**Product:** a miniature pneumatic rotary table. It swings a small gripper or workpiece between two end positions.

**Who needs it and why**
- Small machine builders and laboratories order it from our catalogue for light handling and test stations, some of them in clean rooms.
- They need a compact indexing axis that runs on shop air and holds its end positions.

**Performance**
- Swing 190 degrees, each end adjustable by hand, down to no swing at all
- No play at either end position
- Torque 0.18 N m at 0.5 MPa and 0.25 N m at 0.7 MPa
- Up to 445 degrees a second, throttled by the host
- Stops its own load without outside dampers up to 1.5 mJ
- Bears 45 N of thrust, 32 N sideways at the tool face, or 1.2 N m of tilt

**Size and mass**
- At most 75 x 34 x 38 mm overall, at the widest swing setting
- At most 130 g

**Must fit**
- Tools: M3 screws on a 21 mm circle, a 14 mm centring spigot and a 2 mm pin
- Host: two screws 37 mm apart, M3 from above or M4 from below, reachable with the unit complete
- Air: M3 x 0.5 fittings with studs up to 3 mm long, one for each direction, both on the same long side
- Optional 4 mm round magnetic cylinder switches, supplied by the customer

**Environment**
- Filtered, unlubricated air, 0.1 to 0.7 MPa
- Wear particles must not reach the room; an M3 connection to the host's vacuum line is available

**Business**
- 3,000 a year
- Premium product: precision and cleanliness come before cost, but tooling must suit this volume
- Processes and suppliers are open

The designer's answer:

**Torque, and no play at the ends**

I start with torque, because it sets the size. If friction takes a tenth, 0.18 N m at the table needs 0.20 N m from the air at 0.5 MPa.

A single vane could give that in this space. But its seal has corners, which are hard to keep both tight and free at 0.1 MPa, and adjusting the swing down to nothing would need stop arms outside. A single piston with a rack needs 0.20 / 0.004 = 50 N on a 4 mm pitch radius, so a bore of 11.3 mm. That fits too, but on its stop the table could still rock by the tooth backlash: 0.08 / 4 rad, or 1.1 degrees.

Two racks on opposite sides of one pinion solve both problems. Each 8 mm bore has 50.3 mm², so 0.5 MPa gives 25.1 N, and 2 x 25.1 x 4 mm x 0.9 = 0.18 N m. At 0.7 MPa it is 0.25 N m. At the end of the swing one piston lands on its stop while the other keeps pushing, which closes the backlash. The price is that only one piston then holds the table, with about 0.09 N m at 0.5 MPa.

The stroke is 4 mm x 3.32 rad = 13.3 mm. A 5 mm pitch radius would add 3.3 mm of stroke and as much rack. The stop bolts would need the next stock length, 4 mm longer, so the unit would grow by 2 x 3.3 + 4 = 10.6 mm, to 77.6 mm, past the 75 mm limit.

**What a landing does**

At 445 degrees a second (7.8 rad/s), 1.5 mJ is an inertia of 50 kg mm². The parts are stiff, so the landing is sharp. I estimate a peak of 0.9 N m, still to be tested, which is 0.9 / 0.004 = 225 N on a tooth. This load, not the air, chooses the materials. The pistons are 420 stainless, hardened to 52 HRC; the pinion is 16MnCr5 with case-hardened teeth. I estimate about 1100 MPa on the flanks.

The tooth's side thrust is 225 x tan 20° = 82 N. Two split acetal rings on each piston, 24.9 mm apart, take it and keep steel off the anodised bore. The tooth also pushes 2.3 mm off the bolt's line. With a stop set at mid-swing this adds 225 x 2.3 / 24.9 = 21 N to one ring's half of the thrust, so it gets 41 + 21 = 62 N, or 62 / (7.94 x 1.4) = 5.6 MPa.

The stops are M4 x 16 set screws in the stop cover, one on each bore's axis. One turn is 0.7 mm, or 10 degrees. Tooth load and air together put about 225 + 35 = 260 N on a bolt. Each bolt lies roughly midway between two of the cover's M2 screws, so each takes about 130 N, plus its share of the air on the cover. Class 12.9 screws at 0.3 N m have 0.3 / (0.2 x 0.002) = 750 N of preload. If a bolt is backed right out, a boss on the cover catches the piston 0.1 mm later.

**Carrying the table above two racks**

The racks fill the block's middle, so the main bearings must sit above them. One bearing there and one at the pinion's foot could take the tilt, but the foot has running clearance and the tool would wobble. I use two 15 x 21 x 4 bearings, matched back to back and clamped on both rings. Across their 18 mm ball circle, 1.2 N m is a couple of 67 N.

A foot bearing is still needed. A landing loads one side of the pinion, 11.3 mm below the pair's middle, and 225 N x 11.3 mm = 2.5 N m is twice the allowed tilt. With a 6 x 10 x 2.5 bearing below, the foot takes about 225 x 11.3 / 16.6 = 153 N for an instant and the pair carries the rest.

The pinion can't carry the bearings itself. A flange wide enough for the inner rings would stand 3 mm above the teeth, where a hob would run into it. So the pinion has a narrow neck and a 12.5 mm head, and a separate 42CrMo4 sleeve slips over the head. Four M2.5 screws through the table draw head, sleeve, inner rings and table together. The table's spigot stops 0.4 mm short of the sleeve, so the force goes through the rings. The housing likewise stops 0.3 mm short of the block and clamps the outer rings. It is 29.5 mm across, which leaves the host's screw heads free from above.

**Two fittings, four chambers**

Each fitting must feed diagonally opposite chambers. Four fittings and outside hoses would do it, but the brief allows one fitting for each direction. I drill a gallery under each bore and cross the two flows at the far end. The far cover has two channels side by side, and a thin passage plate closes them. The smallest hole is 1 mm: 31 mm/s x 50.3 mm² through 0.785 mm² is 2 m/s, which is slow. Two rear ports, left over from drilling the same pattern on both sides, are plugged.

The pistons' seals never cross the gear opening, so the gear space carries no pressure. The vacuum port opens into it past the rear piston's waist, and air is drawn inward through the bearing shields. A 3 x 5 magnet in each piston's back faces a switch slot in the side.

**Making 3,000 a year**

The body is 6063-T6 profile, about 170 m a year, with the undercut switch slots already in the section. It is sawn, milled, drilled, reamed and anodised. Housing and table are turned from 6061-T6 and milled; the covers are milled. Pinion, sleeve and pistons are turned, with their fits or grooves ground; the acetal rings are turned and split. The passage plate has features on both faces, which suits injection moulding in PBT-GF30. The flat gaskets are moulded nitrile, 1.0 mm thick in 0.8 mm of room. Bearings, O-rings, magnets, screws, nuts and sealing washers are bought.

**Assembly and service**

The rear ports are plugged and the foot bearing is pressed in. The pistons follow from the stop end, before the pinion, because their full round ends can't pass it. Each is pushed through into the far pocket to receive its second seal, so no seal is dragged over the gear opening. A gauge in the piston slots holds depth and roll while the pinion goes into mesh, clocked by its pin. Then come sleeve with bearings, housing, table and the two ends. Changing a piston seal means lifting table, housing and pinion and timing the gears again. The stop washers overlap the cover screws, so they come off first.

**Check against the brief**

- Swing: met, 190 degrees, and each bolt has 6.6 mm of adjustment, enough to reach zero.
- Play at the ends: met under air, since the second piston closes the backlash, but only up to about 0.09 N m of outside torque at 0.5 MPa. At 0.1 MPa one piston's 5 N, less 3 N for its seals, leaves 0.008 N m: to be tested. There is no brake, so without air the table is free; buyers must still be asked whether they need one.
- Torque: to be tested. I calculate 0.18 and 0.25 N m with friction assumed at a tenth, which leaves no margin. From rest at 0.5 MPa it falls short: the seals' estimated 6 N leaves 44.3 N x 4 mm = 0.177 N m. If the test agrees, seal squeeze or bore must change before release.
- Speed: to be tested with the host's throttles.
- 1.5 mJ landing: to be tested. This is the tightest limit in use: 50 kg mm² is roughly 0.3 kg of compact steel, and anything more needs throttling or outside dampers.
- Thrust, side load and tilt: to be tested on the bearing pair.
- Size: met, 67 x 30 x 33.5 mm at the widest swing setting, within 75 x 34 x 38 mm.
- Mass: met, 115 g against 130 g.
- Tool and host fits: met, with M3 on a 21 mm circle, a 14 mm register, a 2 mm slot, and host holes 37 mm apart. The tool's M3 holes go right through 5.3 mm of table with the housing 0.4 mm below, so a long screw will jam the table. This stays open: the holes must become blind, or the catalogue must limit screws to 5.3 mm of depth.
- Air fittings: met, both in front, tapped 3.75 mm deep.
- Switches: the slots fit. I estimate 5 mT at the switch with weaker side peaks, so false switching is to be tested.
- Air from 0.1 MPa: to be tested. The two pistons then push with 10 N, and I estimate 6 N to break the seals away. The O-rings are greased, as the air is unlubricated; how long the grease lasts needs a life test.
- Particles: vacuum connection provided; cleanliness to be tested.
- Cost: not costed, nor is the tooling: one profile die and four moulds, to be weighed against 3,000 a year before release. The hardened and ground pieces and the hand timing are where the money goes.

design.py (build123d, millimetres) builds the pieces and their assembly, and ends with product, the parts list, where each made piece names the folder of its shop programs. Its other words: bodies: what moves as one, the first standing still; joins: how the copies of a body hold; joints: a tree, each at 0 in the pose drawn; after: joints that move first; holds_by: the pair that keeps a setting, or hand, or load; flexible: thin and springy; stops: copies that meet at the end of a range; couples: gears, screws, belts and cables; order: each copy with the way it comes from, and how far; show: about six seconds of the product at work; stands: false if it is held, hung or bolted down; mounted: what a wall, door or bench holds; comes_out: pulls right out; carries: the load of its use; yearly: how many are made in a year; spec: the ratings, loads, sizes and flows of such a product; drives: what moves each axis; tools: tool points with their payload. Part 1 of 2:

FILE: design.py
import math

from build123d import *


# Metric coarse threads: pitch and tap drill
PITCH = {2: 0.4, 2.5: 0.45, 3: 0.5, 4: 0.7}
TAP_DRILL = {2: 1.6, 2.5: 2.05, 3: 2.5, 4: 3.3}
DRILL_POINT = 140
EDGE = 0.2  # broken edges and countersinks
LEAD_IN = 0.3  # chamfer on shaft ends and seats

# Swing, in degrees
SWING = 190
POSE = 38

# Rack and pinion
MODULE = 0.5
TEETH = 16
PRESSURE_ANGLE = 20
SHIFT = 0.3
BACKLASH = 0.08  # covers the hardening and 0.05 of error in a bore's place; at each stop the air takes it up
TIP_CUT = 0.05  # leaves the tips 0.24 thick, with a soft core under their case
RACK_GAPS = 13
PITCH_R = MODULE * TEETH / 2
TIP_R = PITCH_R + MODULE * (1 + SHIFT) - TIP_CUT
ROOT_R = PITCH_R - MODULE * (1.25 - SHIFT)
RACK_PITCH = math.pi * MODULE
MM_PER_DEGREE = math.radians(PITCH_R)
STROKE = SWING * MM_PER_DEGREE

# Body: the extruded section
BODY_L, BODY_W, BODY_H = 55.6, 30, 18
BODY_CORNER = 0.4
BORE_Y, BORE_Z = 6.3, 9.2
BORE_D = 8
BORE_MOUTH_D, BORE_MOUTH_DEPTH = 8.4, 0.6  # under it the seals meet an unbroken 30 degree lead-in
SWITCH_D, SWITCH_MOUTH, SWITCH_Y, SWITCH_Z = 4.2, 2.9, 13.2, 13.8  # C-slots for 4 mm round cylinder switches
LINE_W, LINE_DEPTH = 0.4, 0.2  # a fine groove over each bore

# Body: mounting faces
MOUNT_X, MOUNT_CBORE_D, MOUNT_CBORE_DEPTH = 18.5, 6, 3.5  # for ISO 4762 M3 screws from above
MOUNT_THREAD, MOUNT_THREAD_DEPTH = 4, 7.4  # 6 of full thread for M4 screws from below
TOP_HOLES = (34, 18.5)
TOP_THREAD, TOP_THREAD_DEPTH, TOP_DRILL_DEPTH = 3, 3.5, 4.3
PIN_SLOT_W, PIN_SLOT_L, PIN_SLOT_DEPTH = 2, 3, 2  # for an ISO 2338 pin of 2
TOP_SLOT_X = -25
UNDER_SLOT_X = -13  # in solid metal, clear of the cover's pocket
CENTRING_D, CENTRING_DEPTH = 5, 1.5  # in the underside

# Body: ports for M3 x 0.5 fittings
PORT_X, PORT_Z, PORT_THREAD, PORT_SINK = 17.5, 4.5, 3, 0.4
PORT_THREAD_DEPTH, PORT_DEPTH = 3.75, 4.5  # for studs up to 3 long
VACUUM_DEPTH = 5.5  # the clean-room vacuum port in the rear side is drilled through into the bore, between the seals
PLUG_L, PLUG_KEY, PLUG_KEY_DEPTH = 3, 1.5, 1.2  # ISO 4026 M3 x 3, set with thread sealant

# Body: air passages. Each gallery is two drillings that meet; the wide one opens into the port at the stop end
AIR_D = 1.2
STOP_GALLERY_D, STOP_GALLERY_Y, STOP_GALLERY_Z, STOP_GALLERY_DEPTH = 3.5, 9.3, 3.5, 26.5
GALLERY_D, GALLERY_Y, GALLERY_Z, GALLERY_DEPTH = 2.7, 8.6, 3.1, 20.5  # from the far end, past the port there
FEED_Y, FEED_Z = 11.35, 5  # from each far port to its bore's end
FEEDS = {1: (STOP_GALLERY_Y, STOP_GALLERY_Z), -1: (FEED_Y, FEED_Z)}
NOTCH_W = {1: 3, -1: 1.5}  # from each feed into its bore's mouth

# Body: end pockets for the covers
POCKET_DEPTH, POCKET_CORNER = 3.8, 3.2
POCKET_HALF = [(14.2, 0.8), (14.2, 7.6), (8.4, 15.6)]
FLOOR_X = BODY_L / 2 - POCKET_DEPTH
LOWER_SCREWS = [(-3.3, 3.2), (3.3, 3.2)]  # either side of the mounting thread
OUTER_SCREWS = [(-12.2, 6.4), (12.2, 6.4)]  # each stop bolt lies midway between one of these and the upper screw
STOP_SCREWS = [(0, 12.6), *LOWER_SCREWS, *OUTER_SCREWS]
FAR_SCREWS = [(0, 13), *LOWER_SCREWS]
COVER_SCREWS = {1: STOP_SCREWS, -1: FAR_SCREWS}
COVER_THREAD_DEPTH, COVER_DRILL_DEPTH = 4.2, 4.8  # 3.4 of full thread for 3.1 of screw

# Moulded nitrile seals, squeezed by a fifth
SEAL_T, SEAL_ROOM, SEAL_PLAY = 1, 0.8, 0.05
GASKET_CORD, GASKET_BLEND = 0.8, 1
GASKET_EYE_D = GALLERY_D + 0.1  # round the gallery at the far end
SEAL_CROWN = 0.35  # the cords are rounded, which leaves them room to bulge
LOOP_CORD, LOOP_BEND = 0.8, 1  # the passage seal lines each channel with a loop, which the air presses against the wall
TIE_Y, TIE_T, TIE_GAP = 3, 0.6, 1.5  # two ties join the loops through gaps in the rib

# Covers
COVER_T, COVER_PLAY = 4, 0.1
BOSS_D, BOSS_H = 6, 0.9  # catches the piston if its bolt is backed right out, before the other piston meets the plate
HEAD_NOTCHES = [*[[(y, z), (y, 0)] for y, z in LOWER_SCREWS],
                *[[(y, z), (math.copysign(BODY_W / 2, y), z)] for y, z in OUTER_SCREWS]]
CHANNEL_W, CHANNEL_RIB, CHANNEL_LOW = 3, 0.6, 6.3
CHANNEL_STEP = CHANNEL_W + CHANNEL_RIB
CHANNEL_HIGH, CHANNEL_END = CHANNEL_LOW + CHANNEL_STEP, GALLERY_Y - CHANNEL_STEP
CHANNELS = [  # each leads from a gallery to the opposite bore
    [(GALLERY_Y, GALLERY_Z), (GALLERY_Y, CHANNEL_LOW), (-CHANNEL_END, CHANNEL_LOW)],
    [(-GALLERY_Y, GALLERY_Z), (-GALLERY_Y, CHANNEL_HIGH), (CHANNEL_END, CHANNEL_HIGH)],
]
TIE_SLOTS = [[(y, CHANNEL_LOW), (y, CHANNEL_HIGH)] for y in (TIE_Y, -TIE_Y)]

# Passage plate. The gasket's web between port A and port B lies in a groove: a nozzle on one side, a pad on the other
PLATE_T, PLATE_PLAY, PLATE_CLEAR_D, PLATE_AIR_D = 1, 0.2, 2.4, 1
NOZZLE_D, NOZZLE_L = GALLERY_D - 0.1, 1.8  # the two nozzles enter the galleries and locate the plate
PAD_H, PAD_PLAY = 0.7, 0.2
PEG_D, PEG_L, PEG_TIGHT, PEG_HOLE_DEPTH = 1.6, 1.4, 0.1, 1.7  # pressed into the far cover, with the passage seal between
PEGS = [(-12.2, 6), (12.2, 6)]
GATE_ROOM = 0.7  # a flat on the plate's front edge keeps the gate's stub off the pocket's wall
GATE_FLAT_Y = POCKET_HALF[0][0] - GATE_ROOM
FAR_COVER_T = COVER_T - PLATE_T

# Stop cover screws, ISO 4762 M2 x 5 of class 12.9; 0.3 N m gives each 750 N, against 160 N at a landing
SMALL_CAP = SMALL_CAP_THREAD, SMALL_CAP_L, _, _, _, _ = 2, 5, 3.8, 2, 1.5, 1.1
SMALL_CAP_CBORE_D, SMALL_CAP_CBORE_DEPTH = 4.2, 2.1

# Low pan-head screws, JCIS 10-70 No. 0
PAN_THREAD, PAN_HEAD_D, PAN_HEAD_H = 2, 3, 0.6
PAN_CROSS, PAN_CROSS_W, PAN_CROSS_DEPTH = 2, 0.4, 0.9
PAN_CLEAR_D, PAN_CBORE_D, PAN_CBORE_DEPTH = 2.2, 3.3, 1
COVER_SCREW_L, HOUSING_SCREW_L = 6, 12

# Bearings: bore, outside, width, ball, number of balls
MAIN_BEARING = MAIN_D, MAIN_OD, MAIN_B, _, _ = 15, 21, 4, 1.6, 18
FOOT_BEARING = FOOT_D, FOOT_OD, FOOT_B, _, _ = 6, 10, 2.5, 1.2, 10
BEARING_EDGE = 0.15
SHIELD_T, SHIELD_SUNK, SHIELD_GAP = 0.2, 0.2, 0.1
MAIN_Z, FOOT_Z = 16.5, 2.7
MAIN_TOP = MAIN_Z + 2 * MAIN_B  # the pair may be 0.1 narrower
INNER_SHOULDER_D, OUTER_SHOULDER_D = 16.8, 19.4  # the main pair is a push fit, js5 and H6, and is clamped on both rings
FOOT_SEAT_D = FOOT_OD - 0.01  # N6: the outer ring is pressed in
FOOT_JOURNAL_D, FOOT_FLOAT = FOOT_D - 0.01, 0.2  # g6: the pinion's foot floats in the inner ring

# Body: rooms round the pinion
FLANGE_ROOM_Z = 14.6
GEAR_ROOM_D = 11
FOOT_RELIEF_D, RELIEF_DEPTH = 8.8, 0.4

# Bearing housing
HOUSING_D, HOUSING_H = 29.5, 9.5
HOUSING_GAP = 0.3  # it lands on the outer rings before the body, so its screws always clamp them
HOUSING_Z = BODY_H + HOUSING_GAP
INDEX_COUNT, INDEX_DEPTH = 4, 0.5  # vee grooves
HOUSING_THROAT_D = 17.6
HOUSING_SCREWS, HOUSING_CBORE_DEPTH = (16, 19), 0.8  # between the bores and the switch slots
HOUSING_THREAD_DEPTH, HOUSING_DRILL_DEPTH = 4.3, 4.9  # 3.5 of full thread for 3 of screw
HOUSING_SEAT_H = MAIN_TOP - HOUSING_Z

# Table
TABLE_D, TABLE_T, TABLE_TOP, TABLE_CHAMFER = 29, 5.3, 33.5, 0.5
TOOL_HOLES, TOOL_HOLE_R, TOOL_THREAD = 8, 10.5, 3
TABLE_SLOT_ANGLE, TABLE_SLOT_DEPTH = 112.5, 3
REGISTER_D, REGISTER_DEPTH, REGISTER_CHAMFER = 14, 3, 0.4  # 14 H8 register for the tool
RECESS_D, RECESS_DEPTH = 13.2, 6.3
DIMPLE_D = 1.4
TICKS, TICK_DEPTH, TICK_SHORT, TICK_LONG = 72, 0.15, 2, 2.8
TABLE_SCREWS, TABLE_SCREW_R = 4, 4.1
TABLE_SCREW_CLEAR_D = 2.7
SPIGOT_L, SPIGOT_GAP = 1.4, 0.4  # it stops short of the sleeve, so that the screws preload the bearings
TABLE_SHOULDER = TABLE_TOP - MAIN_TOP
TABLE_H = TABLE_SHOULDER + SPIGOT_L

# Table screws, ISO 4762 M2.5 x 10: thread, length, head across and high, key and its depth
CAP = CAP_THREAD, CAP_L, CAP_HEAD_D, _, _, _ = 2.5, 10, 4.5, 2.5, 2, 1.4
KNURL_COUNT, KNURL_DEPTH, KNURL_H = 36, 0.08, 1.9

# Parallel pin, ISO 2338 2 x 5; it stands over a tooth and is the pinion's timing mark
PIN_D, PIN_L, PIN_R, PIN_ANGLE = 2, 5, 4.3, 135
PIN_SUNK = 2
PIN_SLIP_D, PIN_DRILL_D = 2.02, 1.8  # a push fit in the pinion and a slip fit in the table, shut in between the two
PIN_SLIP_DEPTH, PIN_CHIP_ROOM = 2.2, 0.6

# Bearing sleeve, measured up from its flange; the pinion's head draws it against the inner rings by its lip
FLANGE_T, LIP_T, LIP_D = 1.5, 0.9, 11
SLEEVE_BORE_D = 12.5
SLEEVE_Z = MAIN_Z - FLANGE_T
SLEEVE_L = MAIN_TOP - SPIGOT_L - SPIGOT_GAP - SLEEVE_Z
UNDERCUT_W, UNDERCUT_DEPTH = 0.5, 0.1  # run-out for the wheel at each ground journal

# Pinion, measured up from its foot
PINION_L = SLEEVE_Z + SLEEVE_L - LIP_T - FOOT_Z
PINION_BORE_D, COLLAR_D = 3.8, 6.9
TEETH_FROM, TEETH_TO = 3.3, 9.3
NECK_D, NECK_FILLET = 5.4, 0.5  # the neck is the run-out for a hob of up to 25
HEAD_D, HEAD_T, HEAD_BEVEL = SLEEVE_BORE_D - 0.01, 2.6, 0.6  # g5 in the sleeve, and tapped right through
NECK_TOP = PINION_L - HEAD_T
FOOT_L = FOOT_B + FOOT_FLOAT

# Rack piston, measured from its middle
PISTON_L, PISTON_D, WAIST_D = 32.7, 7.7, 7
RACK_HALF, WAIST_RAMP = 11, 0.6
KEY_SLOT_L, KEY_SLOT_W, KEY_SLOT_DEPTH = 4.2, 1.5, 1.5  # in the far end, for the timing gauge's blade
GROOVE_W = 1.5
WEAR_GROOVE_X, WEAR_GROOVE_D = 12.45, 6.3
SEAL_GROOVE_X, SEAL_GROOVE_D, SEAL_CORD = 14.65, 5.85, 1.2  # squeezed 10%: four rings break away at 6 N, and 0.1 MPa gives 10
RACK_LINE = BORE_Y - PITCH_R - SHIFT * MODULE
WEAR_RING_D, WEAR_RING_W, WEAR_RING_SPLIT = 7.94, 1.4, 1

# Rod magnet, along the stroke in the piston's back; the flat keeps the steel off its poles: 5 mT at the switch
MAGNET_D, MAGNET_L, MAGNET_GLUE = 3, 5, 0.05
CRADLE_Y, BACK_FLAT_Y, BACK_FLAT_L = 2.15, 1.6, 14

# ISO 4026 stop bolts, ISO 4035 nuts and sealing washers
BOLT_THREAD, BOLT_L, BOLT_CHAMFER = 4, 16, 0.4
BOLT_KEY, BOLT_KEY_DEPTH = 2, 2.5
BOLT_TIP_X = (PISTON_L + STROKE) / 2
NUT_AF, NUT_H = 7, 2
NUT_TURNS = (8, -5)
WASHER_D, WASHER_T = 11.5, 1.3
WASHER_LIP_D, WASHER_LIP_BORE, WASHER_LIP_PROUD = 6, 3.7, 0.15
END_X = FLOOR_X + COVER_T


def polar(radius, degrees):
    return radius * math.cos(math.radians(degrees)), radius * math.sin(math.radians(degrees))


def end_plane(side, x):
    """The stop end (1) or the far end (-1), seen from outside."""
    return Plane(origin=(side * x, 0, 0), x_dir=(0, side, 0), z_dir=(side, 0, 0))


def half_section(*points):
    """A sketch through (radius, z) points, to revolve about z."""
    with BuildSketch(Plane.XZ) as section:
        Polygon(*points, align=None)
    return section.sketch


def point_length(d, angle=DRILL_POINT):
    return 0 if angle == 180 else d / 2 / math.tan(math.radians(angle / 2))


def stepped_hole(d, depth, drill_d, drill_depth, angle=DRILL_POINT, sink=EDGE):
    """A countersunk hole down from z = 0, tapped or reamed to d, with its drilling below."""
    with BuildPart() as hole:
        revolve(half_section((0, 0), (d / 2 + sink, 0), (d / 2, -sink), (d / 2, -depth), (drill_d / 2, -depth),
                             (drill_d / 2, -drill_depth), (0, -drill_depth - point_length(drill_d, angle))), Axis.Z)
    return hole.part


def tapped_hole(thread, depth, drill_depth):
    return stepped_hole(thread, depth, TAP_DRILL[thread], drill_depth)


def port(thread_depth, depth):
    return stepped_hole(PORT_THREAD, thread_depth, TAP_DRILL[PORT_THREAD], depth, 180, PORT_SINK)


def drilling(d, depth):
    with BuildPart() as hole:
        revolve(half_section((0, 0), (d / 2, 0), (d / 2, -depth), (0, -depth - point_length(d))), Axis.Z)
    return hole.part


def body_section():
    with BuildSketch() as section:
        RectangleRounded(BODY_W, BODY_H, BODY_CORNER, align=(Align.CENTER, Align.MIN))
        for side in (1, -1):
            with Locations((side * SWITCH_Y, SWITCH_Z)):
                Circle(SWITCH_D / 2, mode=Mode.SUBTRACT)
            with Locations((side * BODY_W / 2, SWITCH_Z)):
                Rectangle(BODY_W - 2 * SWITCH_Y, SWITCH_MOUTH, mode=Mode.SUBTRACT)
        lips = [v for v in section.vertices() if abs(v.X) > BODY_W / 2 - EDGE and abs(v.Y - SWITCH_Z) < SWITCH_D / 2]
        fillet(lips, EDGE)
        for y in (BORE_Y, -BORE_Y):
            Polygon((y - LINE_W / 2, BODY_H), (y, BODY_H - LINE_DEPTH), (y + LINE_W / 2, BODY_H), align=None, mode=Mode.SUBTRACT)
    return section.sketch


def pocket_outline(inset=0):
    with BuildSketch() as outline:
        Polygon(*POCKET_HALF, *[(-y, z) for y, z in reversed(POCKET_HALF)], align=None)
        fillet(outline.vertices(), POCKET_CORNER)
        if inset:
            offset(amount=-inset)
    return outline.sketch


def strip(points, width):
    """Round-ended slots from point to point."""
    with BuildSketch() as slots:
        for a, b in zip(points, points[1:]):
            run = Vector(b) - Vector(a)
            with Locations(Vector(a) + run / 2):
                SlotCenterToCenter(run.length, width, rotation=math.degrees(math.atan2(run.Y, run.X)))
    return slots.sketch


def blended(sketch, radius):
    """The outline with every kink rounded."""
    face = sketch.face()
    edges = face.outer_wire().order_edges()
    kinks = [a @ 1 for a, b in zip(edges, [*edges[1:], edges[0]]) if (a % 1).get_angle(b % 0) > 1]
    return face.fillet_2d(radius, [face.vertices().sort_by_distance(kink)[0] for kink in kinks])


def keyhole(end, side, grow):
    """A bore's mouth with its notch and feed, grown all round."""
    y, z = FEEDS[end]
    with BuildSketch() as shape:
        with Locations((side * BORE_Y, BORE_Z)):
            Circle(BORE_MOUTH_D / 2 + grow)
        add(strip([(side * BORE_Y, BORE_Z), (side * y, z)], NOTCH_W[end] + 2 * grow))
        if end > 0:
            with Locations((side * y, z)):
                Circle(STOP_GALLERY_D / 2 + grow)
    return shape.sketch


def gasket_window(end, side=1, inset=0):
    return blended(keyhole(end, side, -inset), GASKET_BLEND + inset)


def gasket_outline(end, side=1, play=0):
    """A cord round the keyhole, and at the far end a second one round the gallery."""
    with BuildSketch() as outline:
        add(keyhole(end, side, GASKET_CORD + play))
        if end < 0:
            with Locations((side * GALLERY_Y, GALLERY_Z)):
                Circle(GASKET_EYE_D / 2 + GASKET_CORD + play)
    return blended(outline.sketch, GASKET_BLEND - play)


def channel_outline(channel, inset=0):
    return blended(strip(channel, CHANNEL_W - 2 * inset), LOOP_BEND + inset)


def make_body():
    gear_floor, foot_r = FOOT_Z + FOOT_B, FOOT_SEAT_D / 2
    with BuildPart() as body:
        with BuildSketch(Plane.YZ):
            RectangleRounded(BODY_W, BODY_H, BODY_CORNER, align=(Align.CENTER, Align.MIN))
        extrude(amount=BODY_L / 2, both=True)
        chamfer(body.faces().filter_by(Plane.YZ).edges(), EDGE)
        extrude(Plane.YZ * body_section(), BODY_L, both=True, mode=Mode.INTERSECT)

        # Cylinder bores
        with BuildSketch(Plane.YZ):
            with Locations((BORE_Y, BORE_Z), (-BORE_Y, BORE_Z)):
                Circle(BORE_D / 2)
        extrude(amount=BODY_L / 2, both=True, mode=Mode.SUBTRACT)

        # Main bearing seat, gear room and foot bearing seat
        revolve(half_section(
            (0, BODY_H), (MAIN_OD / 2 + LEAD_IN, BODY_H), (MAIN_OD / 2, BODY_H - LEAD_IN), (MAIN_OD / 2, MAIN_Z),
            (OUTER_SHOULDER_D / 2, MAIN_Z), (OUTER_SHOULDER_D / 2, FLANGE_ROOM_Z),
            (GEAR_ROOM_D / 2 + LEAD_IN, FLANGE_ROOM_Z), (GEAR_ROOM_D / 2, FLANGE_ROOM_Z - LEAD_IN),
            (GEAR_ROOM_D / 2, gear_floor), (foot_r + EDGE, gear_floor), (foot_r, gear_floor - EDGE), (foot_r, FOOT_Z),
            (FOOT_RELIEF_D / 2, FOOT_Z), (FOOT_RELIEF_D / 2, FOOT_Z - RELIEF_DEPTH), (0, FOOT_Z - RELIEF_DEPTH)),
            Axis.Z, mode=Mode.SUBTRACT)

        # Top face
        with Locations((0, 0, BODY_H)):
            with GridLocations(2 * MOUNT_X, 0, 2, 1):
                add(stepped_hole(MOUNT_CBORE_D, MOUNT_CBORE_DEPTH, TAP_DRILL[MOUNT_THREAD], BODY_H), mode=Mode.SUBTRACT)
            with GridLocations(*TOP_HOLES, 2, 2):
                add(tapped_hole(TOP_THREAD, TOP_THREAD_DEPTH, TOP_DRILL_DEPTH), mode=Mode.SUBTRACT)
            with GridLocations(*HOUSING_SCREWS, 2, 2):
                add(tapped_hole(PAN_THREAD, HOUSING_THREAD_DEPTH, HOUSING_DRILL_DEPTH), mode=Mode.SUBTRACT)

        # Pin slots
        with BuildSketch(Pos(TOP_SLOT_X, 0, BODY_H - PIN_SLOT_DEPTH), Pos(UNDER_SLOT_X, 0, 0)):
            SlotOverall(PIN_SLOT_L, PIN_SLOT_W)
        extrude(amount=PIN_SLOT_DEPTH, mode=Mode.SUBTRACT)

        # Underside
        revolve(half_section((0, 0), (CENTRING_D / 2 + EDGE, 0), (CENTRING_D / 2, EDGE), (CENTRING_D / 2, CENTRING_DEPTH),
                             (0, CENTRING_DEPTH)), Axis.Z, mode=Mode.SUBTRACT)
        with Locations(Rot(180, 0, 0)):
            with GridLocations(2 * MOUNT_X, 0, 2, 1):
                CounterSinkHole(MOUNT_THREAD / 2, MOUNT_THREAD / 2 + EDGE, MOUNT_THREAD_DEPTH, 90)

        for side in (-1, 1):
            outward = (-90 * side, 0, 0)
            with Locations(*[Location((x, side * BODY_W / 2, PORT_Z), outward) for x in (PORT_X, -PORT_X)]):
                add(port(PORT_THREAD_DEPTH, PORT_DEPTH), mode=Mode.SUBTRACT)

        # Vacuum port
        with Locations(Location((0, BODY_W / 2, BORE_Z), (-90, 0, 0))):
            add(port(PORT_THREAD_DEPTH, VACUUM_DEPTH), mode=Mode.SUBTRACT)

        # Each end: cover pocket, gasket recesses, bore mouths, air drillings and screw holes
        for end in (1, -1):
            floor, seat = end_plane(end, FLOOR_X), end_plane(end, FLOOR_X - SEAL_ROOM)
            extrude(floor * pocket_outline(), POCKET_DEPTH, mode=Mode.SUBTRACT)
            for side in (1, -1):
                bore, feed = ((side * y, z) for y, z in ((BORE_Y, BORE_Z), FEEDS[end]))
                extrude(seat * gasket_outline(end, side, SEAL_PLAY), SEAL_ROOM, dir=seat.z_dir, mode=Mode.SUBTRACT)
                extrude(seat * strip([bore, feed], NOTCH_W[end]), BORE_MOUTH_DEPTH, dir=-seat.z_dir, mode=Mode.SUBTRACT)
                with Locations(seat * Pos(*bore, -BORE_MOUTH_DEPTH)):
                    CounterSinkHole(BORE_D / 2, BORE_MOUTH_D / 2, BORE_D, 60)
                if end > 0:
                    with Locations(seat * Pos(feed)):
                        add(drilling(STOP_GALLERY_D, STOP_GALLERY_DEPTH), mode=Mode.SUBTRACT)
                else:
                    with Locations(seat * Pos(feed)):
                        add(drilling(AIR_D, FLOOR_X - SEAL_ROOM - PORT_X), mode=Mode.SUBTRACT)
                    with Locations(seat * Pos(side * GALLERY_Y, GALLERY_Z)):
                        add(drilling(GALLERY_D, GALLERY_DEPTH), mode=Mode.SUBTRACT)
            with Locations(*[floor * Pos(screw) for screw in COVER_SCREWS[end]]):
                add(tapped_hole(PAN_THREAD, COVER_THREAD_DEPTH, COVER_DRILL_DEPTH), mode=Mode.SUBTRACT)
    return body.part


def make_bearing_housing():
    r = HOUSING_D / 2
    with BuildPart() as housing:
        revolve(half_section(
            (MAIN_OD / 2 + LEAD_IN, 0), (r - EDGE, 0), (r, EDGE), (r, HOUSING_H - EDGE), (r - EDGE, HOUSING_H),
            (HOUSING_THROAT_D / 2 + LEAD_IN, HOUSING_H), (HOUSING_THROAT_D / 2, HOUSING_H - LEAD_IN),
            (HOUSING_THROAT_D / 2, HOUSING_SEAT_H + RELIEF_DEPTH), (OUTER_SHOULDER_D / 2, HOUSING_SEAT_H + RELIEF_DEPTH),
            (OUTER_SHOULDER_D / 2, HOUSING_SEAT_H), (MAIN_OD / 2, HOUSING_SEAT_H), (MAIN_OD / 2, LEAD_IN)), Axis.Z)
        with BuildSketch():
            with PolarLocations(r, INDEX_COUNT):
                RegularPolygon(INDEX_DEPTH, 4)
        extrude(amount=HOUSING_H, mode=Mode.SUBTRACT)
        with Locations((0, 0, HOUSING_H)):
            with GridLocations(*HOUSING_SCREWS, 2, 2):
                CounterBoreHole(PAN_CLEAR_D / 2, PAN_CBORE_D / 2, HOUSING_CBORE_DEPTH)
    return housing.part


def make_table():
    """The tool face lies at z = 0."""
    r = TABLE_D / 2
    with BuildPart() as table:
        revolve(half_section(
            (0, -TABLE_H), (MAIN_D / 2 - LEAD_IN, -TABLE_H), (MAIN_D / 2, LEAD_IN - TABLE_H), (MAIN_D / 2, -TABLE_SHOULDER),
            (INNER_SHOULDER_D / 2, -TABLE_SHOULDER), (INNER_SHOULDER_D / 2, -TABLE_T),
            (r - EDGE, -TABLE_T), (r, EDGE - TABLE_T), (r, -TABLE_CHAMFER), (r - TABLE_CHAMFER, 0),
            (REGISTER_D / 2 + REGISTER_CHAMFER, 0), (REGISTER_D / 2, -REGISTER_CHAMFER), (REGISTER_D / 2, -REGISTER_DEPTH),
            (RECESS_D / 2, -REGISTER_DEPTH), (RECESS_D / 2, -RECESS_DEPTH),
            (DIMPLE_D / 2, -RECESS_DEPTH), (0, -RECESS_DEPTH - DIMPLE_D / 2)), Axis.Z)

        # Tool holes and pin slot
        with PolarLocations(TOOL_HOLE_R, TOOL_HOLES):
            CounterSinkHole(TOOL_THREAD / 2, TOOL_THREAD / 2 + EDGE / 2, TABLE_H, 90)
        with BuildSketch():
            with PolarLocations(TOOL_HOLE_R, 1, TABLE_SLOT_ANGLE):
                SlotOverall(PIN_SLOT_L, PIN_SLOT_W)
        extrude(amount=-TABLE_SLOT_DEPTH, mode=Mode.SUBTRACT)

        # Screws and pin into the pinion
        with PolarLocations(TABLE_SCREW_R, TABLE_SCREWS):
            Hole(TABLE_SCREW_CLEAR_D / 2)
        with Locations(Location((*polar(PIN_R, PIN_ANGLE), -TABLE_H), (180, 0, 0))):
            add(stepped_hole(PIN_SLIP_D, PIN_SLIP_DEPTH, PIN_DRILL_D, PIN_SLIP_DEPTH + PIN_CHIP_ROOM), mode=Mode.SUBTRACT)

        for count, length in ((TICKS, TICK_SHORT), (TOOL_HOLES, TICK_LONG)):
            with BuildSketch(Plane.XY.offset(-TABLE_T)):
                with PolarLocations(r, count):
                    RegularPolygon(TICK_DEPTH, 4)
            extrude(amount=length, mode=Mode.SUBTRACT)
    return table.part


def pinion_teeth():
    pressure = math.radians(PRESSURE_ANGLE)
    base_r = PITCH_R * math.cos(pressure)
    thickness = RACK_PITCH / 2 + 2 * SHIFT * MODULE * math.tan(pressure) - BACKLASH

    def half_angle(radius):
        roll = math.acos(min(base_r / radius, 1))
        return math.degrees(thickness / 2 / PITCH_R + math.tan(pressure) - pressure - math.tan(roll) + roll)

    radii = [base_r + (TIP_R - base_r) * k / 4 for k in range(5)]
    with BuildSketch() as tooth:
        with BuildLine():
            for side in (1, -1):
                flank = Spline(*[polar(radius, side * half_angle(radius)) for radius in radii])
                Line((0, 0), flank @ 0)
            CenterArc((0, 0), TIP_R, -half_angle(TIP_R), 2 * half_angle(TIP_R))
        make_face()
    with BuildSketch() as teeth:
        Circle(ROOT_R)
        with PolarLocations(0, TEETH):
            add(tooth.sketch)
    return teeth.sketch


def make_pinion():
    foot_r, head_r = FOOT_JOURNAL_D / 2, HEAD_D / 2
    with BuildPart() as pinion:
        with BuildSketch(Plane.XZ) as section:
            Polygon((0, 0), (foot_r - LEAD_IN, 0), (foot_r, LEAD_IN), (foot_r, FOOT_L), (COLLAR_D / 2, FOOT_L),
                    (COLLAR_D / 2, TEETH_TO), (NECK_D / 2, TEETH_TO), (NECK_D / 2, NECK_TOP),
                    (head_r - HEAD_BEVEL, NECK_TOP), (head_r, NECK_TOP + HEAD_BEVEL),
                    (head_r, PINION_L - LEAD_IN), (head_r - LEAD_IN, PINION_L), (0, PINION_L), align=None)
            fillet([v for v in section.vertices() if math.isclose(v.X, NECK_D / 2)], NECK_FILLET)
            with Locations((foot_r, FOOT_L - UNDERCUT_W / 2)):
                Rectangle(2 * UNDERCUT_DEPTH, UNDERCUT_W, mode=Mode.SUBTRACT)
        revolve(axis=Axis.Z)
        extrude(Plane.XY.offset(TEETH_FROM) * pinion_teeth(), TEETH_TO - TEETH_FROM, dir=(0, 0, 1))
        revolve(half_section((TIP_R - LEAD_IN, TEETH_FROM), (TIP_R + LEAD_IN, TEETH_FROM), (TIP_R + LEAD_IN, TEETH_FROM + 2 * LEAD_IN)),
                Axis.Z, mode=Mode.SUBTRACT)  # the teeth slide into mesh by this end
        through = HEAD_T + NECK_FILLET
        with Locations((0, 0, PINION_L)):
            Hole(PINION_BORE_D / 2)
            with PolarLocations(TABLE_SCREW_R, TABLE_SCREWS):
                CounterSinkHole(CAP_THREAD / 2, CAP_THREAD / 2 + EDGE / 2, through, 90)
            with Locations(polar(PIN_R, PIN_ANGLE)):
                add(stepped_hole(PIN_D, PIN_SUNK, PIN_DRILL_D, through), mode=Mode.SUBTRACT)
    return pinion.part


def make_bearing_sleeve():
    r, bore_r = MAIN_D / 2, SLEEVE_BORE_D / 2
    with BuildPart() as sleeve:
        with BuildSketch(Plane.XZ):
            Polygon((bore_r + LEAD_IN, 0), (INNER_SHOULDER_D / 2 - EDGE, 0), (INNER_SHOULDER_D / 2, EDGE),
                    (INNER_SHOULDER_D / 2, FLANGE_T), (r, FLANGE_T), (r, SLEEVE_L - LEAD_IN), (r - LEAD_IN, SLEEVE_L),
                    (LIP_D / 2, SLEEVE_L), (LIP_D / 2, SLEEVE_L - LIP_T), (bore_r, SLEEVE_L - LIP_T), (bore_r, LEAD_IN), align=None)
            with Locations((r, FLANGE_T + UNDERCUT_W / 2)):
                Rectangle(2 * UNDERCUT_DEPTH, UNDERCUT_W, mode=Mode.SUBTRACT)
        revolve(axis=Axis.Z)
    return sleeve.part


def make_rack_piston():
    """Along x, with its teeth toward +y and its stop face toward +x."""
    r, end, tips = PISTON_D / 2, PISTON_L / 2, RACK_LINE + MODULE
    lean = math.tan(math.radians(PRESSURE_ANGLE))
    root_half, mouth_half = RACK_PITCH / 4 - 1.25 * MODULE * lean, RACK_PITCH / 4 + MODULE * lean
    with BuildPart() as piston:
        with BuildSketch():
            Polygon((0, 0), (end, 0), (end, r - LEAD_IN), (end - LEAD_IN, r), (RACK_HALF, r),
                    (RACK_HALF - WAIST_RAMP, WAIST_D / 2), (0, WAIST_D / 2), align=None)
            with Locations((WEAR_GROOVE_X, WEAR_GROOVE_D / 2), (SEAL_GROOVE_X, SEAL_GROOVE_D / 2)):
                Rectangle(GROOVE_W, r, align=(Align.CENTER, Align.MIN), mode=Mode.SUBTRACT)
            mirror(about=Plane.YZ)
        revolve(axis=Axis.X)

        # Flat and tooth gaps
        with BuildSketch():
            with Locations((0, tips)):
                Rectangle(2 * RACK_HALF, r, align=(Align.CENTER, Align.MIN))
                with GridLocations(RACK_PITCH, 0, RACK_GAPS, 1):
                    Polygon((-mouth_half, 0), (-root_half, -2.25 * MODULE), (root_half, -2.25 * MODULE), (mouth_half, 0), align=None)
        extrude(amount=r, both=True, mode=Mode.SUBTRACT)

        # Flat and cradle for the magnet in the back
        with Locations((0, -BACK_FLAT_Y)):
            Box(BACK_FLAT_L, r, PISTON_D, align=(Align.CENTER, Align.MAX, Align.CENTER), mode=Mode.SUBTRACT)
        with BuildSketch(Pos(0, -CRADLE_Y)):
            SlotCenterToCenter(MAGNET_L, MAGNET_D)
            split(bisect_by=Plane.XZ)
        revolve(axis=Axis((0, -CRADLE_Y, 0), (1, 0, 0)), mode=Mode.SUBTRACT)

        # Slot for the timing gauge, parallel to the teeth
        with BuildSketch(Plane.YZ.offset(-end)):
            SlotOverall(KEY_SLOT_L, KEY_SLOT_W, rotation=90)
        extrude(amount=KEY_SLOT_DEPTH, mode=Mode.SUBTRACT)
    return piston.part


def make_wear_ring():
    with BuildPart() as ring:
        with BuildSketch():
            Circle(WEAR_RING_D / 2)
            Circle(WEAR_GROOVE_D / 2, mode=Mode.SUBTRACT)
            Rectangle(WEAR_RING_D, WEAR_RING_SPLIT, align=(Align.MIN, Align.CENTER), mode=Mode.SUBTRACT)
        extrude(amount=WEAR_RING_W / 2, both=True)
    return ring.part


def make_stop_cover():
    with BuildPart() as cover:
        extrude(pocket_outline(COVER_PLAY), COVER_T)
        chamfer(cover.edges().filter_by(Plane.XY), EDGE)
        with Locations((BORE_Y, BORE_Z), (-BORE_Y, BORE_Z)):
            Cylinder(BOSS_D / 2, BOSS_H, align=(Align.CENTER, Align.CENTER, Align.MAX))
            Hole(BOLT_THREAD / 2)
        with Locations(*[(*screw, COVER_T) for screw in STOP_SCREWS]):
            CounterBoreHole(PAN_CLEAR_D / 2, SMALL_CAP_CBORE_D / 2, SMALL_CAP_CBORE_DEPTH)
        for notch in HEAD_NOTCHES:
            extrude(Plane.XY.offset(COVER_T) * strip(notch, SMALL_CAP_CBORE_D), SMALL_CAP_CBORE_DEPTH, dir=(0, 0, -1), mode=Mode.SUBTRACT)
    return cover.part


def make_far_cover():
    with BuildPart() as cover:
        extrude(pocket_outline(COVER_PLAY), FAR_COVER_T)
        chamfer(cover.edges().filter_by(Plane.XY), EDGE)
        for channel in CHANNELS:
            extrude(channel_outline(channel), SEAL_ROOM, dir=(0, 0, 1), mode=Mode.SUBTRACT)
        for slot in TIE_SLOTS:
            extrude(strip(slot, TIE_GAP), SEAL_ROOM, dir=(0, 0, 1), mode=Mode.SUBTRACT)
        with Locations(*[(*screw, FAR_COVER_T) for screw in FAR_SCREWS]):
            CounterBoreHole(PAN_CLEAR_D / 2, PAN_CBORE_D / 2, PAN_CBORE_DEPTH)
        with Locations(*[Location(peg, (180, 0, 0)) for peg in PEGS]):
            add(drilling(PEG_D - PEG_TIGHT, PEG_HOLE_DEPTH), mode=Mode.SUBTRACT)
    return cover.part


def make_passage_plate():
    with BuildPart() as plate:
        extrude(pocket_outline(PLATE_PLAY), PLATE_T)
        split(bisect_by=Plane.YZ.offset(GATE_FLAT_Y), keep=Keep.BOTTOM)
        with Locations((GALLERY_Y, GALLERY_Z), (-GALLERY_Y, GALLERY_Z)):
            Cylinder(NOZZLE_D / 2, NOZZLE_L, align=(Align.CENTER, Align.CENTER, Align.MAX))
        with Locations(*[(*peg, PLATE_T) for peg in PEGS]):
            Cylinder(PEG_D / 2, PEG_L, align=(Align.CENTER, Align.CENTER, Align.MIN))
        tips = plate.edges().group_by(Axis.Z)
        chamfer(tips[0] + tips[-1], EDGE)

        # Pads that fill the outer half of each gasket's window
        with BuildSketch():
            for side in (1, -1):
                add(gasket_window(-1, side, PAD_PLAY))
            Rectangle(2 * BORE_Y, BODY_H, align=(Align.CENTER, Align.MIN), mode=Mode.SUBTRACT)
        extrude(amount=PAD_H, dir=(0, 0, -1))

        with Locations(*FAR_SCREWS):
            Hole(PLATE_CLEAR_D / 2)
        with Locations(*[channel[k] for channel in CHANNELS for k in (0, -1)]):
            Hole(PLATE_AIR_D / 2)
    return plate.part


def make_passage_seal():
    with BuildPart() as seal:
        with BuildSketch():
            for channel in CHANNELS:
                add(channel_outline(channel))
                add(channel_outline(channel, LOOP_CORD), mode=Mode.SUBTRACT)
        extrude(amount=SEAL_T / 2, both=True)
        fillet(seal.faces().filter_by(Plane.XY).edges(), SEAL_CROWN)
        with Locations((0, CHANNEL_LOW + CHANNEL_STEP / 2)):
            with GridLocations(2 * TIE_Y, 0, 2, 1):
                Box(LOOP_CORD, CHANNEL_RIB + LOOP_CORD, TIE_T)
    return seal.part


def bore_gasket(end):
    """Turned over, it serves the other bore."""
    with BuildPart() as gasket:
        with BuildSketch():
            add(gasket_outline(end))
            add(gasket_window(end), mode=Mode.SUBTRACT)
            if end < 0:
                with Locations((GALLERY_Y, GALLERY_Z)):
                    Circle(GASKET_EYE_D / 2, mode=Mode.SUBTRACT)
        extrude(amount=SEAL_T / 2, both=True)
        fillet(gasket.faces().filter_by(Plane.XY).edges(), SEAL_CROWN)
    return gasket.part


def make_stop_gasket():
    return bore_gasket(1)


def make_end_gasket():
    return bore_gasket(-1)


def socket_stud(d, length, edge, key, key_depth):
    """A headless screw from z = 0 down, with a hexagon socket in its top."""
    with BuildPart() as stud:
        Cylinder(d / 2, length, align=(Align.CENTER, Align.CENTER, Align.MAX))
        chamfer(stud.edges().filter_by(GeomType.CIRCLE), edge)
        with BuildSketch():
            RegularPolygon(key / 2, 6, major_radius=False)
        extrude(amount=-key_depth, mode=Mode.SUBTRACT)
    return stud.part


def make_stop_bolt():
    return socket_stud(BOLT_THREAD, BOLT_L, BOLT_CHAMFER, BOLT_KEY, BOLT_KEY_DEPTH)


def make_port_plug():
    return socket_stud(PORT_THREAD, PLUG_L, LEAD_IN, PLUG_KEY, PLUG_KEY_DEPTH)


def make_lock_nut():
    with BuildPart() as nut:
        with BuildSketch():
            RegularPolygon(NUT_AF / 2, 6, major_radius=False)
        extrude(amount=NUT_H)
        crown = NUT_AF / 2 + NUT_H / 2 / math.tan(math.radians(30))
        revolve(half_section((BOLT_THREAD / 2, 0), (NUT_AF / 2 - 0.05, 0), (crown, NUT_H / 2),
                             (NUT_AF / 2 - 0.05, NUT_H), (BOLT_THREAD / 2, NUT_H)), Axis.Z, mode=Mode.INTERSECT)
    return nut.part


def make_seal_washer_ring():
    with BuildPart() as ring:
        Cylinder(WASHER_D / 2, WASHER_T, align=(Align.CENTER, Align.CENTER, Align.MIN))
        fillet(ring.edges().filter_by(GeomType.CIRCLE), EDGE)
        Hole(WASHER_LIP_D / 2)
    return ring.part


def make_seal_washer_lip():
    inner, outer = WASHER_LIP_BORE / 2, WASHER_LIP_D / 2
    low, high = -WASHER_LIP_PROUD, WASHER_T + WASHER_LIP_PROUD
    with BuildPart() as lip:
        revolve(half_section((inner, low), (outer - LEAD_IN, low), (outer, 0), (outer, WASHER_T),
                             (outer - LEAD_IN, high), (inner, high)), Axis.Z)
    return lip.part


def cap_screw(sizes):
    thread, length, head_d, head_h, key, key_depth = sizes
    corner = key / math.sqrt(3)
    with BuildPart() as screw:
        Cylinder(head_d / 2, head_h, align=(Align.CENTER, Align.CENTER, Align.MIN))
        Cylinder(thread / 2, length, align=(Align.CENTER, Align.CENTER, Align.MAX))
        fillet(screw.edges().sort_by(Axis.Z)[-1], LEAD_IN)
        chamfer(screw.edges().sort_by(Axis.Z)[0], LEAD_IN)
        with BuildSketch(Plane.XY.offset(head_h)):
            RegularPolygon(corner, 6)
        extrude(amount=-key_depth, mode=Mode.SUBTRACT)
        with Locations((0, 0, head_h)):  # the socket's countersunk mouth and coned floor
            CounterSinkHole(key / 4, corner + EDGE / 2, key_depth, 120)
        with Locations((0, 0, head_h - key_depth)):
            Cone(0, 0.45 * key, LEAD_IN, align=(Align.CENTER, Align.CENTER, Align.MAX), mode=Mode.SUBTRACT)
    return screw.part


def make_table_screw():
    with BuildPart() as screw:
        add(cap_screw(CAP))
        with BuildSketch():
            with PolarLocations(CAP_HEAD_D / 2, KNURL_COUNT):
                RegularPolygon(KNURL_DEPTH, 4)
        extrude(amount=KNURL_H, mode=Mode.SUBTRACT)
    return screw.part


def make_stop_cover_screw():
    return cap_screw(SMALL_CAP)


def pan_screw(length):
    with BuildPart() as screw:
        Cylinder(PAN_HEAD_D / 2, PAN_HEAD_H, align=(Align.CENTER, Align.CENTER, Align.MIN))
        Cylinder(PAN_THREAD / 2, length, align=(Align.CENTER, Align.CENTER, Align.MAX))
        fillet(screw.edges().sort_by(Axis.Z)[-1], LEAD_IN)
        chamfer(screw.edges().sort_by(Axis.Z)[0], EDGE)
        with BuildSketch(Plane.XZ, Plane.YZ):
            Polygon((-PAN_CROSS / 2, PAN_HEAD_H), (0, PAN_HEAD_H - PAN_CROSS_DEPTH), (PAN_CROSS / 2, PAN_HEAD_H), align=None)
        extrude(amount=PAN_CROSS_W / 2, both=True, mode=Mode.SUBTRACT)
    return screw.part


def make_cover_screw():
    return pan_screw(COVER_SCREW_L)


def make_housing_screw():
    return pan_screw(HOUSING_SCREW_L)


def slug(d, length):
    with BuildPart() as piece:
        Cylinder(d / 2, length, align=(Align.CENTER, Align.CENTER, Align.MIN))
        chamfer(piece.edges().filter_by(GeomType.CIRCLE), EDGE)
    return piece.part


def make_parallel_pin():
    return slug(PIN_D, PIN_L)


def make_magnet():
    return slug(MAGNET_D, MAGNET_L)


def make_piston_seal():
    with BuildPart() as seal:
        Torus((SEAL_GROOVE_D + SEAL_CORD) / 2, SEAL_CORD / 2)
    return seal.part


def bearing_ring(sizes, outer, shields=False):
    bore, outside, width, ball, _ = sizes
    track = (bore + outside) / 4
    r0, r1 = (track + 0.3 * ball, outside / 2) if outer else (bore / 2, track - 0.3 * ball)
    with BuildPart() as ring:
        with BuildSketch(Plane.XZ) as section:
            with Locations(((r0 + r1) / 2, width / 2)):
                Rectangle(r1 - r0, width)
            chamfer(section.vertices().group_by(Axis.X)[-1 if outer else 0], BEARING_EDGE)
            with Locations((track, width / 2)):
                Circle(0.52 * ball, mode=Mode.SUBTRACT)
            if shields:
                with Locations((r0, SHIELD_SUNK), (r0, width - SHIELD_SUNK - SHIELD_T)):
                    Rectangle(0.6 * ball - SHIELD_GAP, SHIELD_T, align=(Align.MAX, Align.MIN))
        revolve(axis=Axis.Z)
    return ring.part


def caged_balls(sizes):
    bore, outside, width, ball, count = sizes
    track = (bore + outside) / 4
    with BuildPart() as balls:
        with BuildSketch(Plane.XZ):
            with Locations((track, width / 2 + 0.2 * ball)):
                Rectangle(0.35 * ball, 0.8 * ball)
        revolve(axis=Axis.Z)
        with Locations((0, 0, width / 2)):
            with PolarLocations(track, count):
                Sphere(ball / 2)
    return balls.part


def make_main_bearing_outer_ring():
    return bearing_ring(MAIN_BEARING, outer=True, shields=True)


def make_main_bearing_balls():
    return caged_balls(MAIN_BEARING)


def make_main_bearing_inner_ring():
    return bearing_ring(MAIN_BEARING, outer=False)


def make_foot_bearing_outer_ring():
    return bearing_ring(FOOT_BEARING, outer=True)


def make_foot_bearing_balls():
    return caged_balls(FOOT_BEARING)


def make_foot_bearing_inner_ring():
    return bearing_ring(FOOT_BEARING, outer=False)

if __name__ == "__main__":
    stop_floor, far_floor = (end_plane(end, FLOOR_X).location for end in (1, -1))
    turned = Rot(0, 0, POSE)
    pistons = [Location((-y * POSE * MM_PER_DEGREE, y * BORE_Y, BORE_Z), (a, 0, 0)) for y, a in ((-1, 0), (1, 180))]
    stops = [Location((END_X, y, BORE_Z), (0, 90, 0)) for y in (-BORE_Y, BORE_Y)]
    gaskets = [Location((0, 0, -SEAL_ROOM / 2), (0, a, 0)) for a in (0, 180)]
    mains = [Pos(0, 0, MAIN_Z), Location((0, 0, MAIN_TOP), (180, 0, 0))]
    housing_screws = GridLocations(*HOUSING_SCREWS, 2, 2).locations
    table_screws = PolarLocations(TABLE_SCREW_R, TABLE_SCREWS, POSE).locations

    piston, wear_ring, piston_seal, magnet = make_rack_piston(), make_wear_ring(), make_piston_seal(), make_magnet()
    main_outer, main_inner = make_main_bearing_outer_ring(), make_main_bearing_inner_ring()
    main_balls, plug = make_main_bearing_balls(), make_port_plug()
    stop_gasket, end_gasket, stop_screw = make_stop_gasket(), make_end_gasket(), make_stop_cover_screw()
    table_screw, housing_screw, cover_screw = make_table_screw(), make_housing_screw(), make_cover_screw()
    bolt, nut, washer, lip = make_stop_bolt(), make_lock_nut(), make_seal_washer_ring(), make_seal_washer_lip()

    assembly = Compound(children=[
        Location() * make_body(),  # Body-1
        Pos(0, 0, HOUSING_Z) * make_bearing_housing(),  # Bearing housing-1
        turned * Pos(0, 0, TABLE_TOP) * make_table(),  # Table-1
        turned * Pos(0, 0, FOOT_Z) * make_pinion(),  # Pinion-1
        Pos(0, 0, SLEEVE_Z) * make_bearing_sleeve(),  # Bearing sleeve-1
        turned * Pos(*polar(PIN_R, PIN_ANGLE), FOOT_Z + PINION_L - PIN_SUNK) * make_parallel_pin(),  # Parallel pin-1
        *[Pos(0, 0, TABLE_TOP - RECESS_DEPTH) * at * table_screw for at in table_screws],  # Table screw
        *[Pos(0, 0, HOUSING_Z + HOUSING_H - HOUSING_CBORE_DEPTH) * at * housing_screw for at in housing_screws],  # Housing screw
        *[at * main_outer for at in mains],  # Main bearing outer ring
        *[at * main_balls for at in mains],  # Main bearing balls
        *[at * main_inner for at in mains],  # Main bearing inner ring
        Pos(0, 0, FOOT_Z) * make_foot_bearing_outer_ring(),  # Foot bearing outer ring-1
        Pos(0, 0, FOOT_Z) * make_foot_bearing_balls(),  # Foot bearing balls-1
        Pos(0, 0, FOOT_Z) * make_foot_bearing_inner_ring(),  # Foot bearing inner ring-1
        *[at * piston for at in pistons],  # Rack piston
        *[at * Location((s * WEAR_GROOVE_X, 0, 0), (0, 90, 90)) * wear_ring for at in pistons for s in (1, -1)],  # Wear ring
        *[at * Location((s * SEAL_GROOVE_X, 0, 0), (0, 90, 0)) * piston_seal for at in pistons for s in (1, -1)],  # Piston seal
        *[at * Location((-MAGNET_L / 2, -CRADLE_Y - MAGNET_GLUE, 0), (0, 90, 0)) * magnet for at in pistons],  # Magnet
        *[stop_floor * at * stop_gasket for at in gaskets],  # Stop gasket
        *[far_floor * at * end_gasket for at in gaskets],  # End gasket
        stop_floor * make_stop_cover(),  # Stop cover-1
        far_floor * make_passage_plate(),  # Passage plate-1
        far_floor * Pos(0, 0, PLATE_T + SEAL_ROOM / 2) * make_passage_seal(),  # Passage seal-1
        far_floor * Pos(0, 0, PLATE_T) * make_far_cover(),  # Far cover-1
        *[stop_floor * Pos(*s, COVER_T - SMALL_CAP_CBORE_DEPTH) * stop_screw for s in STOP_SCREWS],  # Stop cover screw
        *[far_floor * Pos(*s, COVER_T - PAN_CBORE_DEPTH) * cover_screw for s in FAR_SCREWS],  # Cover screw
        *[at * Pos(0, 0, BOLT_TIP_X + BOLT_L - END_X) * bolt for at in stops],  # Stop bolt
        *[at * washer for at in stops],  # Seal washer ring
        *[at * lip for at in stops],  # Seal washer lip
        *[at * Location((0, 0, WASHER_T), (0, 0, a)) * nut for at, a in zip(stops, NUT_TURNS)],  # Lock nut
        *[Location((x, BODY_W / 2, PORT_Z), (-90, 0, 0)) * plug for x in (PORT_X, -PORT_X)],  # Port plug
    ])


def copies(name, *numbers):
    return [f"{name}-{n}" for n in numbers]


def bearing_copies(name, n):
    return [f"{name} bearing {part}-{n}" for part in ("outer ring", "balls", "inner ring")]


def bearing_pieces(name, sold_as, grams):
    return {f"{name} bearing {part}": {"bought": sold_as, "material": "bearing steel", "finish": "ground steel", "grams": g}
            for part, g in zip(("outer ring", "balls", "inner ring"), grams)}


def pan_screw_piece(length):
    return {"bought": f"low pan head screw M2x{length}, cross recess, JCIS 10-70 No. 0", "material": "steel", "finish": "zinc steel",
            "threads": [{"male": True, "d": PAN_THREAD, "pitch": PITCH[PAN_THREAD], "from": [0, 0, 0], "to": [0, 0, -length]}]}


def piston_steps(n, side, y):
    """The far seal goes on with the piston pushed through into the far pocket, so that neither seal crosses the gear window."""
    return [{"group": f"{side} piston", "steps": [
                {"put": [f"Rack piston-{n}"]},
                {"put": [f"Magnet-{n}"], "from": [0, y, 0], "travel": 8},
                {"put": [f"Wear ring-{2 * n - 1}"], "from": STOP_END, "travel": 10},
                {"put": [f"Wear ring-{2 * n}"], "from": FAR_END, "travel": 10},
                {"put": [f"Piston seal-{2 * n - 1}"], "from": STOP_END, "travel": 10}]},
            {"put": [f"@{side} piston"], "from": STOP_END, "travel": 50},
            {"put": [f"Piston seal-{2 * n}"], "from": FAR_END, "travel": 20}]


CLOCKWISE_END, ANTICLOCKWISE_END = -SWING / 2 - POSE, SWING / 2 - POSE
RACK_BACK, RACK_FORTH = CLOCKWISE_END * MM_PER_DEGREE, ANTICLOCKWISE_END * MM_PER_DEGREE
DEGREES_PER_MM = 360 / PITCH[BOLT_THREAD]
BOLT_IN, BOLT_OUT = DEGREES_PER_MM * STROKE / 2, DEGREES_PER_MM * (END_X + WASHER_T + NUT_H - BOLT_TIP_X)
NUT_OFF = DEGREES_PER_MM * (BOLT_TIP_X + BOLT_L - END_X - WASHER_T)
SIDES = [(1, "front", -1), (2, "rear", 1)]
ABOVE, STOP_END, FAR_END = [0, 0, 1], [1, 0, 0], [-1, 0, 0]
SEAL_WASHER = "thread seal washer M4, 11.5 x 1.3, nitrile bonded in steel"
PORT_A, PORT_B = ([x, 1 - BODY_W / 2, PORT_Z] for x in (PORT_X, -PORT_X))
VACUUM_PORT, GEAR_ROOM = [0, BODY_W / 2 - 1, BORE_Z], [TIP_R, 0, FLANGE_ROOM_Z - 1]
CHAMBER_X = FLOOR_X - 2

product = {
    "name": "Pneumatic rotary table, double rack, 8 mm bore",
    "yearly": 3000,
    "pieces": {
        "Body": {"folder": "body", "material": "aluminium 6063-T6", "finish": "anodised aluminium"},
        "Bearing housing": {"folder": "bearing_housing", "material": "aluminium 6061-T6", "finish": "anodised aluminium"},
        "Table": {"folder": "table", "material": "aluminium 6061-T6", "finish": "anodised aluminium"},
        "Pinion": {"folder": "pinion", "material": "case-hardening steel 16MnCr5", "finish": "ground steel"},
        "Bearing sleeve": {"folder": "bearing_sleeve", "material": "alloy steel 42CrMo4", "finish": "ground steel"},
        # Hardened to 52 HRC for the 1100 MPa that a landing puts on a flank
        "Rack piston": {"folder": "rack_piston", "material": "stainless steel 420", "finish": "stainless steel"},
        "Wear ring": {"folder": "wear_ring", "material": "acetal (POM)", "finish": "white plastic", "flexible": True},
        "Stop cover": {"folder": "stop_cover", "material": "aluminium 6061-T6", "finish": "dark grey anodised aluminium",
                       "threads": [{"male": False, "d": BOLT_THREAD, "pitch": PITCH[BOLT_THREAD],
                                    "from": [y, BORE_Z, COVER_T], "to": [y, BORE_Z, -BOSS_H]} for y in (-BORE_Y, BORE_Y)]},
        "Far cover": {"folder": "far_cover", "material": "aluminium 6061-T6", "finish": "dark grey anodised aluminium"},
        "Passage plate": {"folder": "passage_plate", "material": "PBT-GF30", "finish": "black plastic"},
        "Passage seal": {"folder": "passage_seal", "material": "rubber NBR", "finish": "black rubber"},
        "End gasket": {"folder": "end_gasket", "material": "rubber NBR", "finish": "black rubber"},
        "Stop gasket": {"folder": "stop_gasket", "material": "rubber NBR", "finish": "black rubber"},
        "Stop bolt": {"bought": f"ISO4026 M{BOLT_THREAD}x{BOLT_L}", "finish": "zinc steel"},
        "Lock nut": {"bought": "ISO4035 M4", "finish": "zinc steel"},
        "Seal washer ring": {"bought": SEAL_WASHER, "material": "steel", "finish": "blackened steel", "grams": 0.76},
        "Seal washer lip": {"bought": SEAL_WASHER, "material": "rubber NBR", "finish": "black rubber", "grams": 0.03},
        "Table screw": {"bought": f"ISO4762 M{CAP_THREAD}x{CAP_L}", "finish": "stainless steel"},
        "Stop cover screw": {"bought": f"ISO4762 M{SMALL_CAP_THREAD}x{SMALL_CAP_L}", "material": "alloy steel, class 12.9", "finish": "blackened steel"},
        "Housing screw": pan_screw_piece(HOUSING_SCREW_L),
        "Cover screw": pan_screw_piece(COVER_SCREW_L),
        "Port plug": {"bought": "ISO4026 M3x3", "finish": "stainless steel"},
        "Parallel pin": {"bought": f"ISO2338 {PIN_D}x{PIN_L}"},
        "Piston seal": {"bought": "O-ring 5.8 x 1.2, nitrile, 50 Shore A, greased", "material": "rubber NBR", "finish": "black rubber",
                        "grams": 0.03},
        "Magnet": {"bought": f"MAGNET {MAGNET_D}x{MAGNET_L}"},
        **bearing_pieces("Main", "thin section ball bearing 6702ZZ, 15 x 21 x 4, P5, shielded, low-particle grease, "
                                 "matched back to back, pair 7.9 to 8 wide", (1.7, 0.5, 1.3)),
        **bearing_pieces("Foot", "deep groove ball bearing MR106, 6 x 10 x 2.5, clearance MC4", (0.3, 0.1, 0.2)),
    },
    "bodies": {
        "body": ["Body-1"],
        "table": ["Table-1", "Pinion-1", "Bearing sleeve-1", "Parallel pin-1", *copies("Table screw", 1, 2, 3, 4),
                  *copies("Main bearing inner ring", 1, 2), "Foot bearing inner ring-1"],
        "front piston": ["Rack piston-1", "Magnet-1", *copies("Wear ring", 1, 2), *copies("Piston seal", 1, 2)],
        "rear piston": ["Rack piston-2", "Magnet-2", *copies("Wear ring", 3, 4), *copies("Piston seal", 3, 4)],
        **{f"{side} {part.lower()}": [f"{part}-{n}"] for n, side, _ in SIDES for part in ("Stop bolt", "Lock nut")},
    },
    "joins": [
        ["Foot bearing outer ring-1", "Body-1", "press"],
        ["Passage plate-1", "Far cover-1", "press"],
        *[[f"Magnet-{n}", f"Rack piston-{n}", "glue"] for n in (1, 2)],
    ],
    "joints": [
        {"name": "table", "type": "hinge", "on": "body", "moves": "table", "at": [0, 0, MAIN_Z + MAIN_B], "axis": ABOVE,
         "range": [CLOCKWISE_END, ANTICLOCKWISE_END]},
        *[{"name": f"{side} rack", "type": "slide", "on": "body", "moves": f"{side} piston", "at": [0, y * BORE_Y, BORE_Z],
           "axis": [-y, 0, 0], "range": [RACK_BACK, RACK_FORTH]} for _, side, y in SIDES],
        # Setting the swing: run the nut back, screw the bolt in (10 degrees of swing a turn) and lock it again
        *[{"name": f"{side} lock", "type": "screw", "on": f"{side} stop bolt", "moves": f"{side} lock nut",
           "at": [END_X + WASHER_T, y * BORE_Y, BORE_Z], "axis": STOP_END, "pitch": PITCH[BOLT_THREAD], "range": [0, NUT_OFF],
           "comes_out": True}
          for _, side, y in SIDES],
        *[{"name": f"{side} stop", "type": "screw", "on": "body", "moves": f"{side} stop bolt",
           "at": [FLOOR_X + COVER_T / 2, y * BORE_Y, BORE_Z], "axis": STOP_END, "pitch": PITCH[BOLT_THREAD], "range": [-BOLT_IN, BOLT_OUT],
           "comes_out": True, "after": {f"{side} lock": BOLT_IN, "front rack": -POSE * MM_PER_DEGREE},
           "holds_by": [f"Lock nut-{n}", f"Seal washer ring-{n}"]} for n, side, y in SIDES],
    ],
    "couples": [
        {"follows": "table", "drive": "front rack", "ratio": 1 / MM_PER_DEGREE, "between": ["Pinion-1", "Rack piston-1"]},
        {"follows": "rear rack", "drive": "table", "ratio": MM_PER_DEGREE, "between": ["Rack piston-2", "Pinion-1"]},
    ],
    "stops": [
        {"joint": "front rack", "at": RACK_FORTH, "between": ["Rack piston-1", "Stop bolt-1"]},
        {"joint": "front rack", "at": RACK_BACK, "between": ["Rack piston-2", "Stop bolt-2"]},
    ],
    # Supply: air at 0.1 to 0.7 MPa from the host's five-port valve; port A turns the table clockwise, port B back. No electrics.
    # The pinion adds the rear piston's push to the front one's: 2 x 50 mm2, less a tenth for friction, give 45 N at 0.5 MPa
    # and 63 N at 0.7 MPa. On the 4 mm pitch radius that is 0.18 and 0.25 N m at the table, and 31 mm/s is 445 degrees a second.
    "drives": [{"joint": "front rack", "by": ["Body-1", "Rack piston-1"], "rated": 45, "peak": 63, "speed": 31, "brake": False}],
    # The payload is the weight that the table bears, its allowed thrust of 45 N. What it swings onto its own stops is rated apart,
    # at 1.5 mJ: 50 kg mm2 arriving at full speed (0.3 kg of compact steel). A heavier load is throttled or has outside dampers.
    "tools": [{"on": "Table-1", "at": [0, 0, TABLE_TOP], "payload_kg": 4.6}],
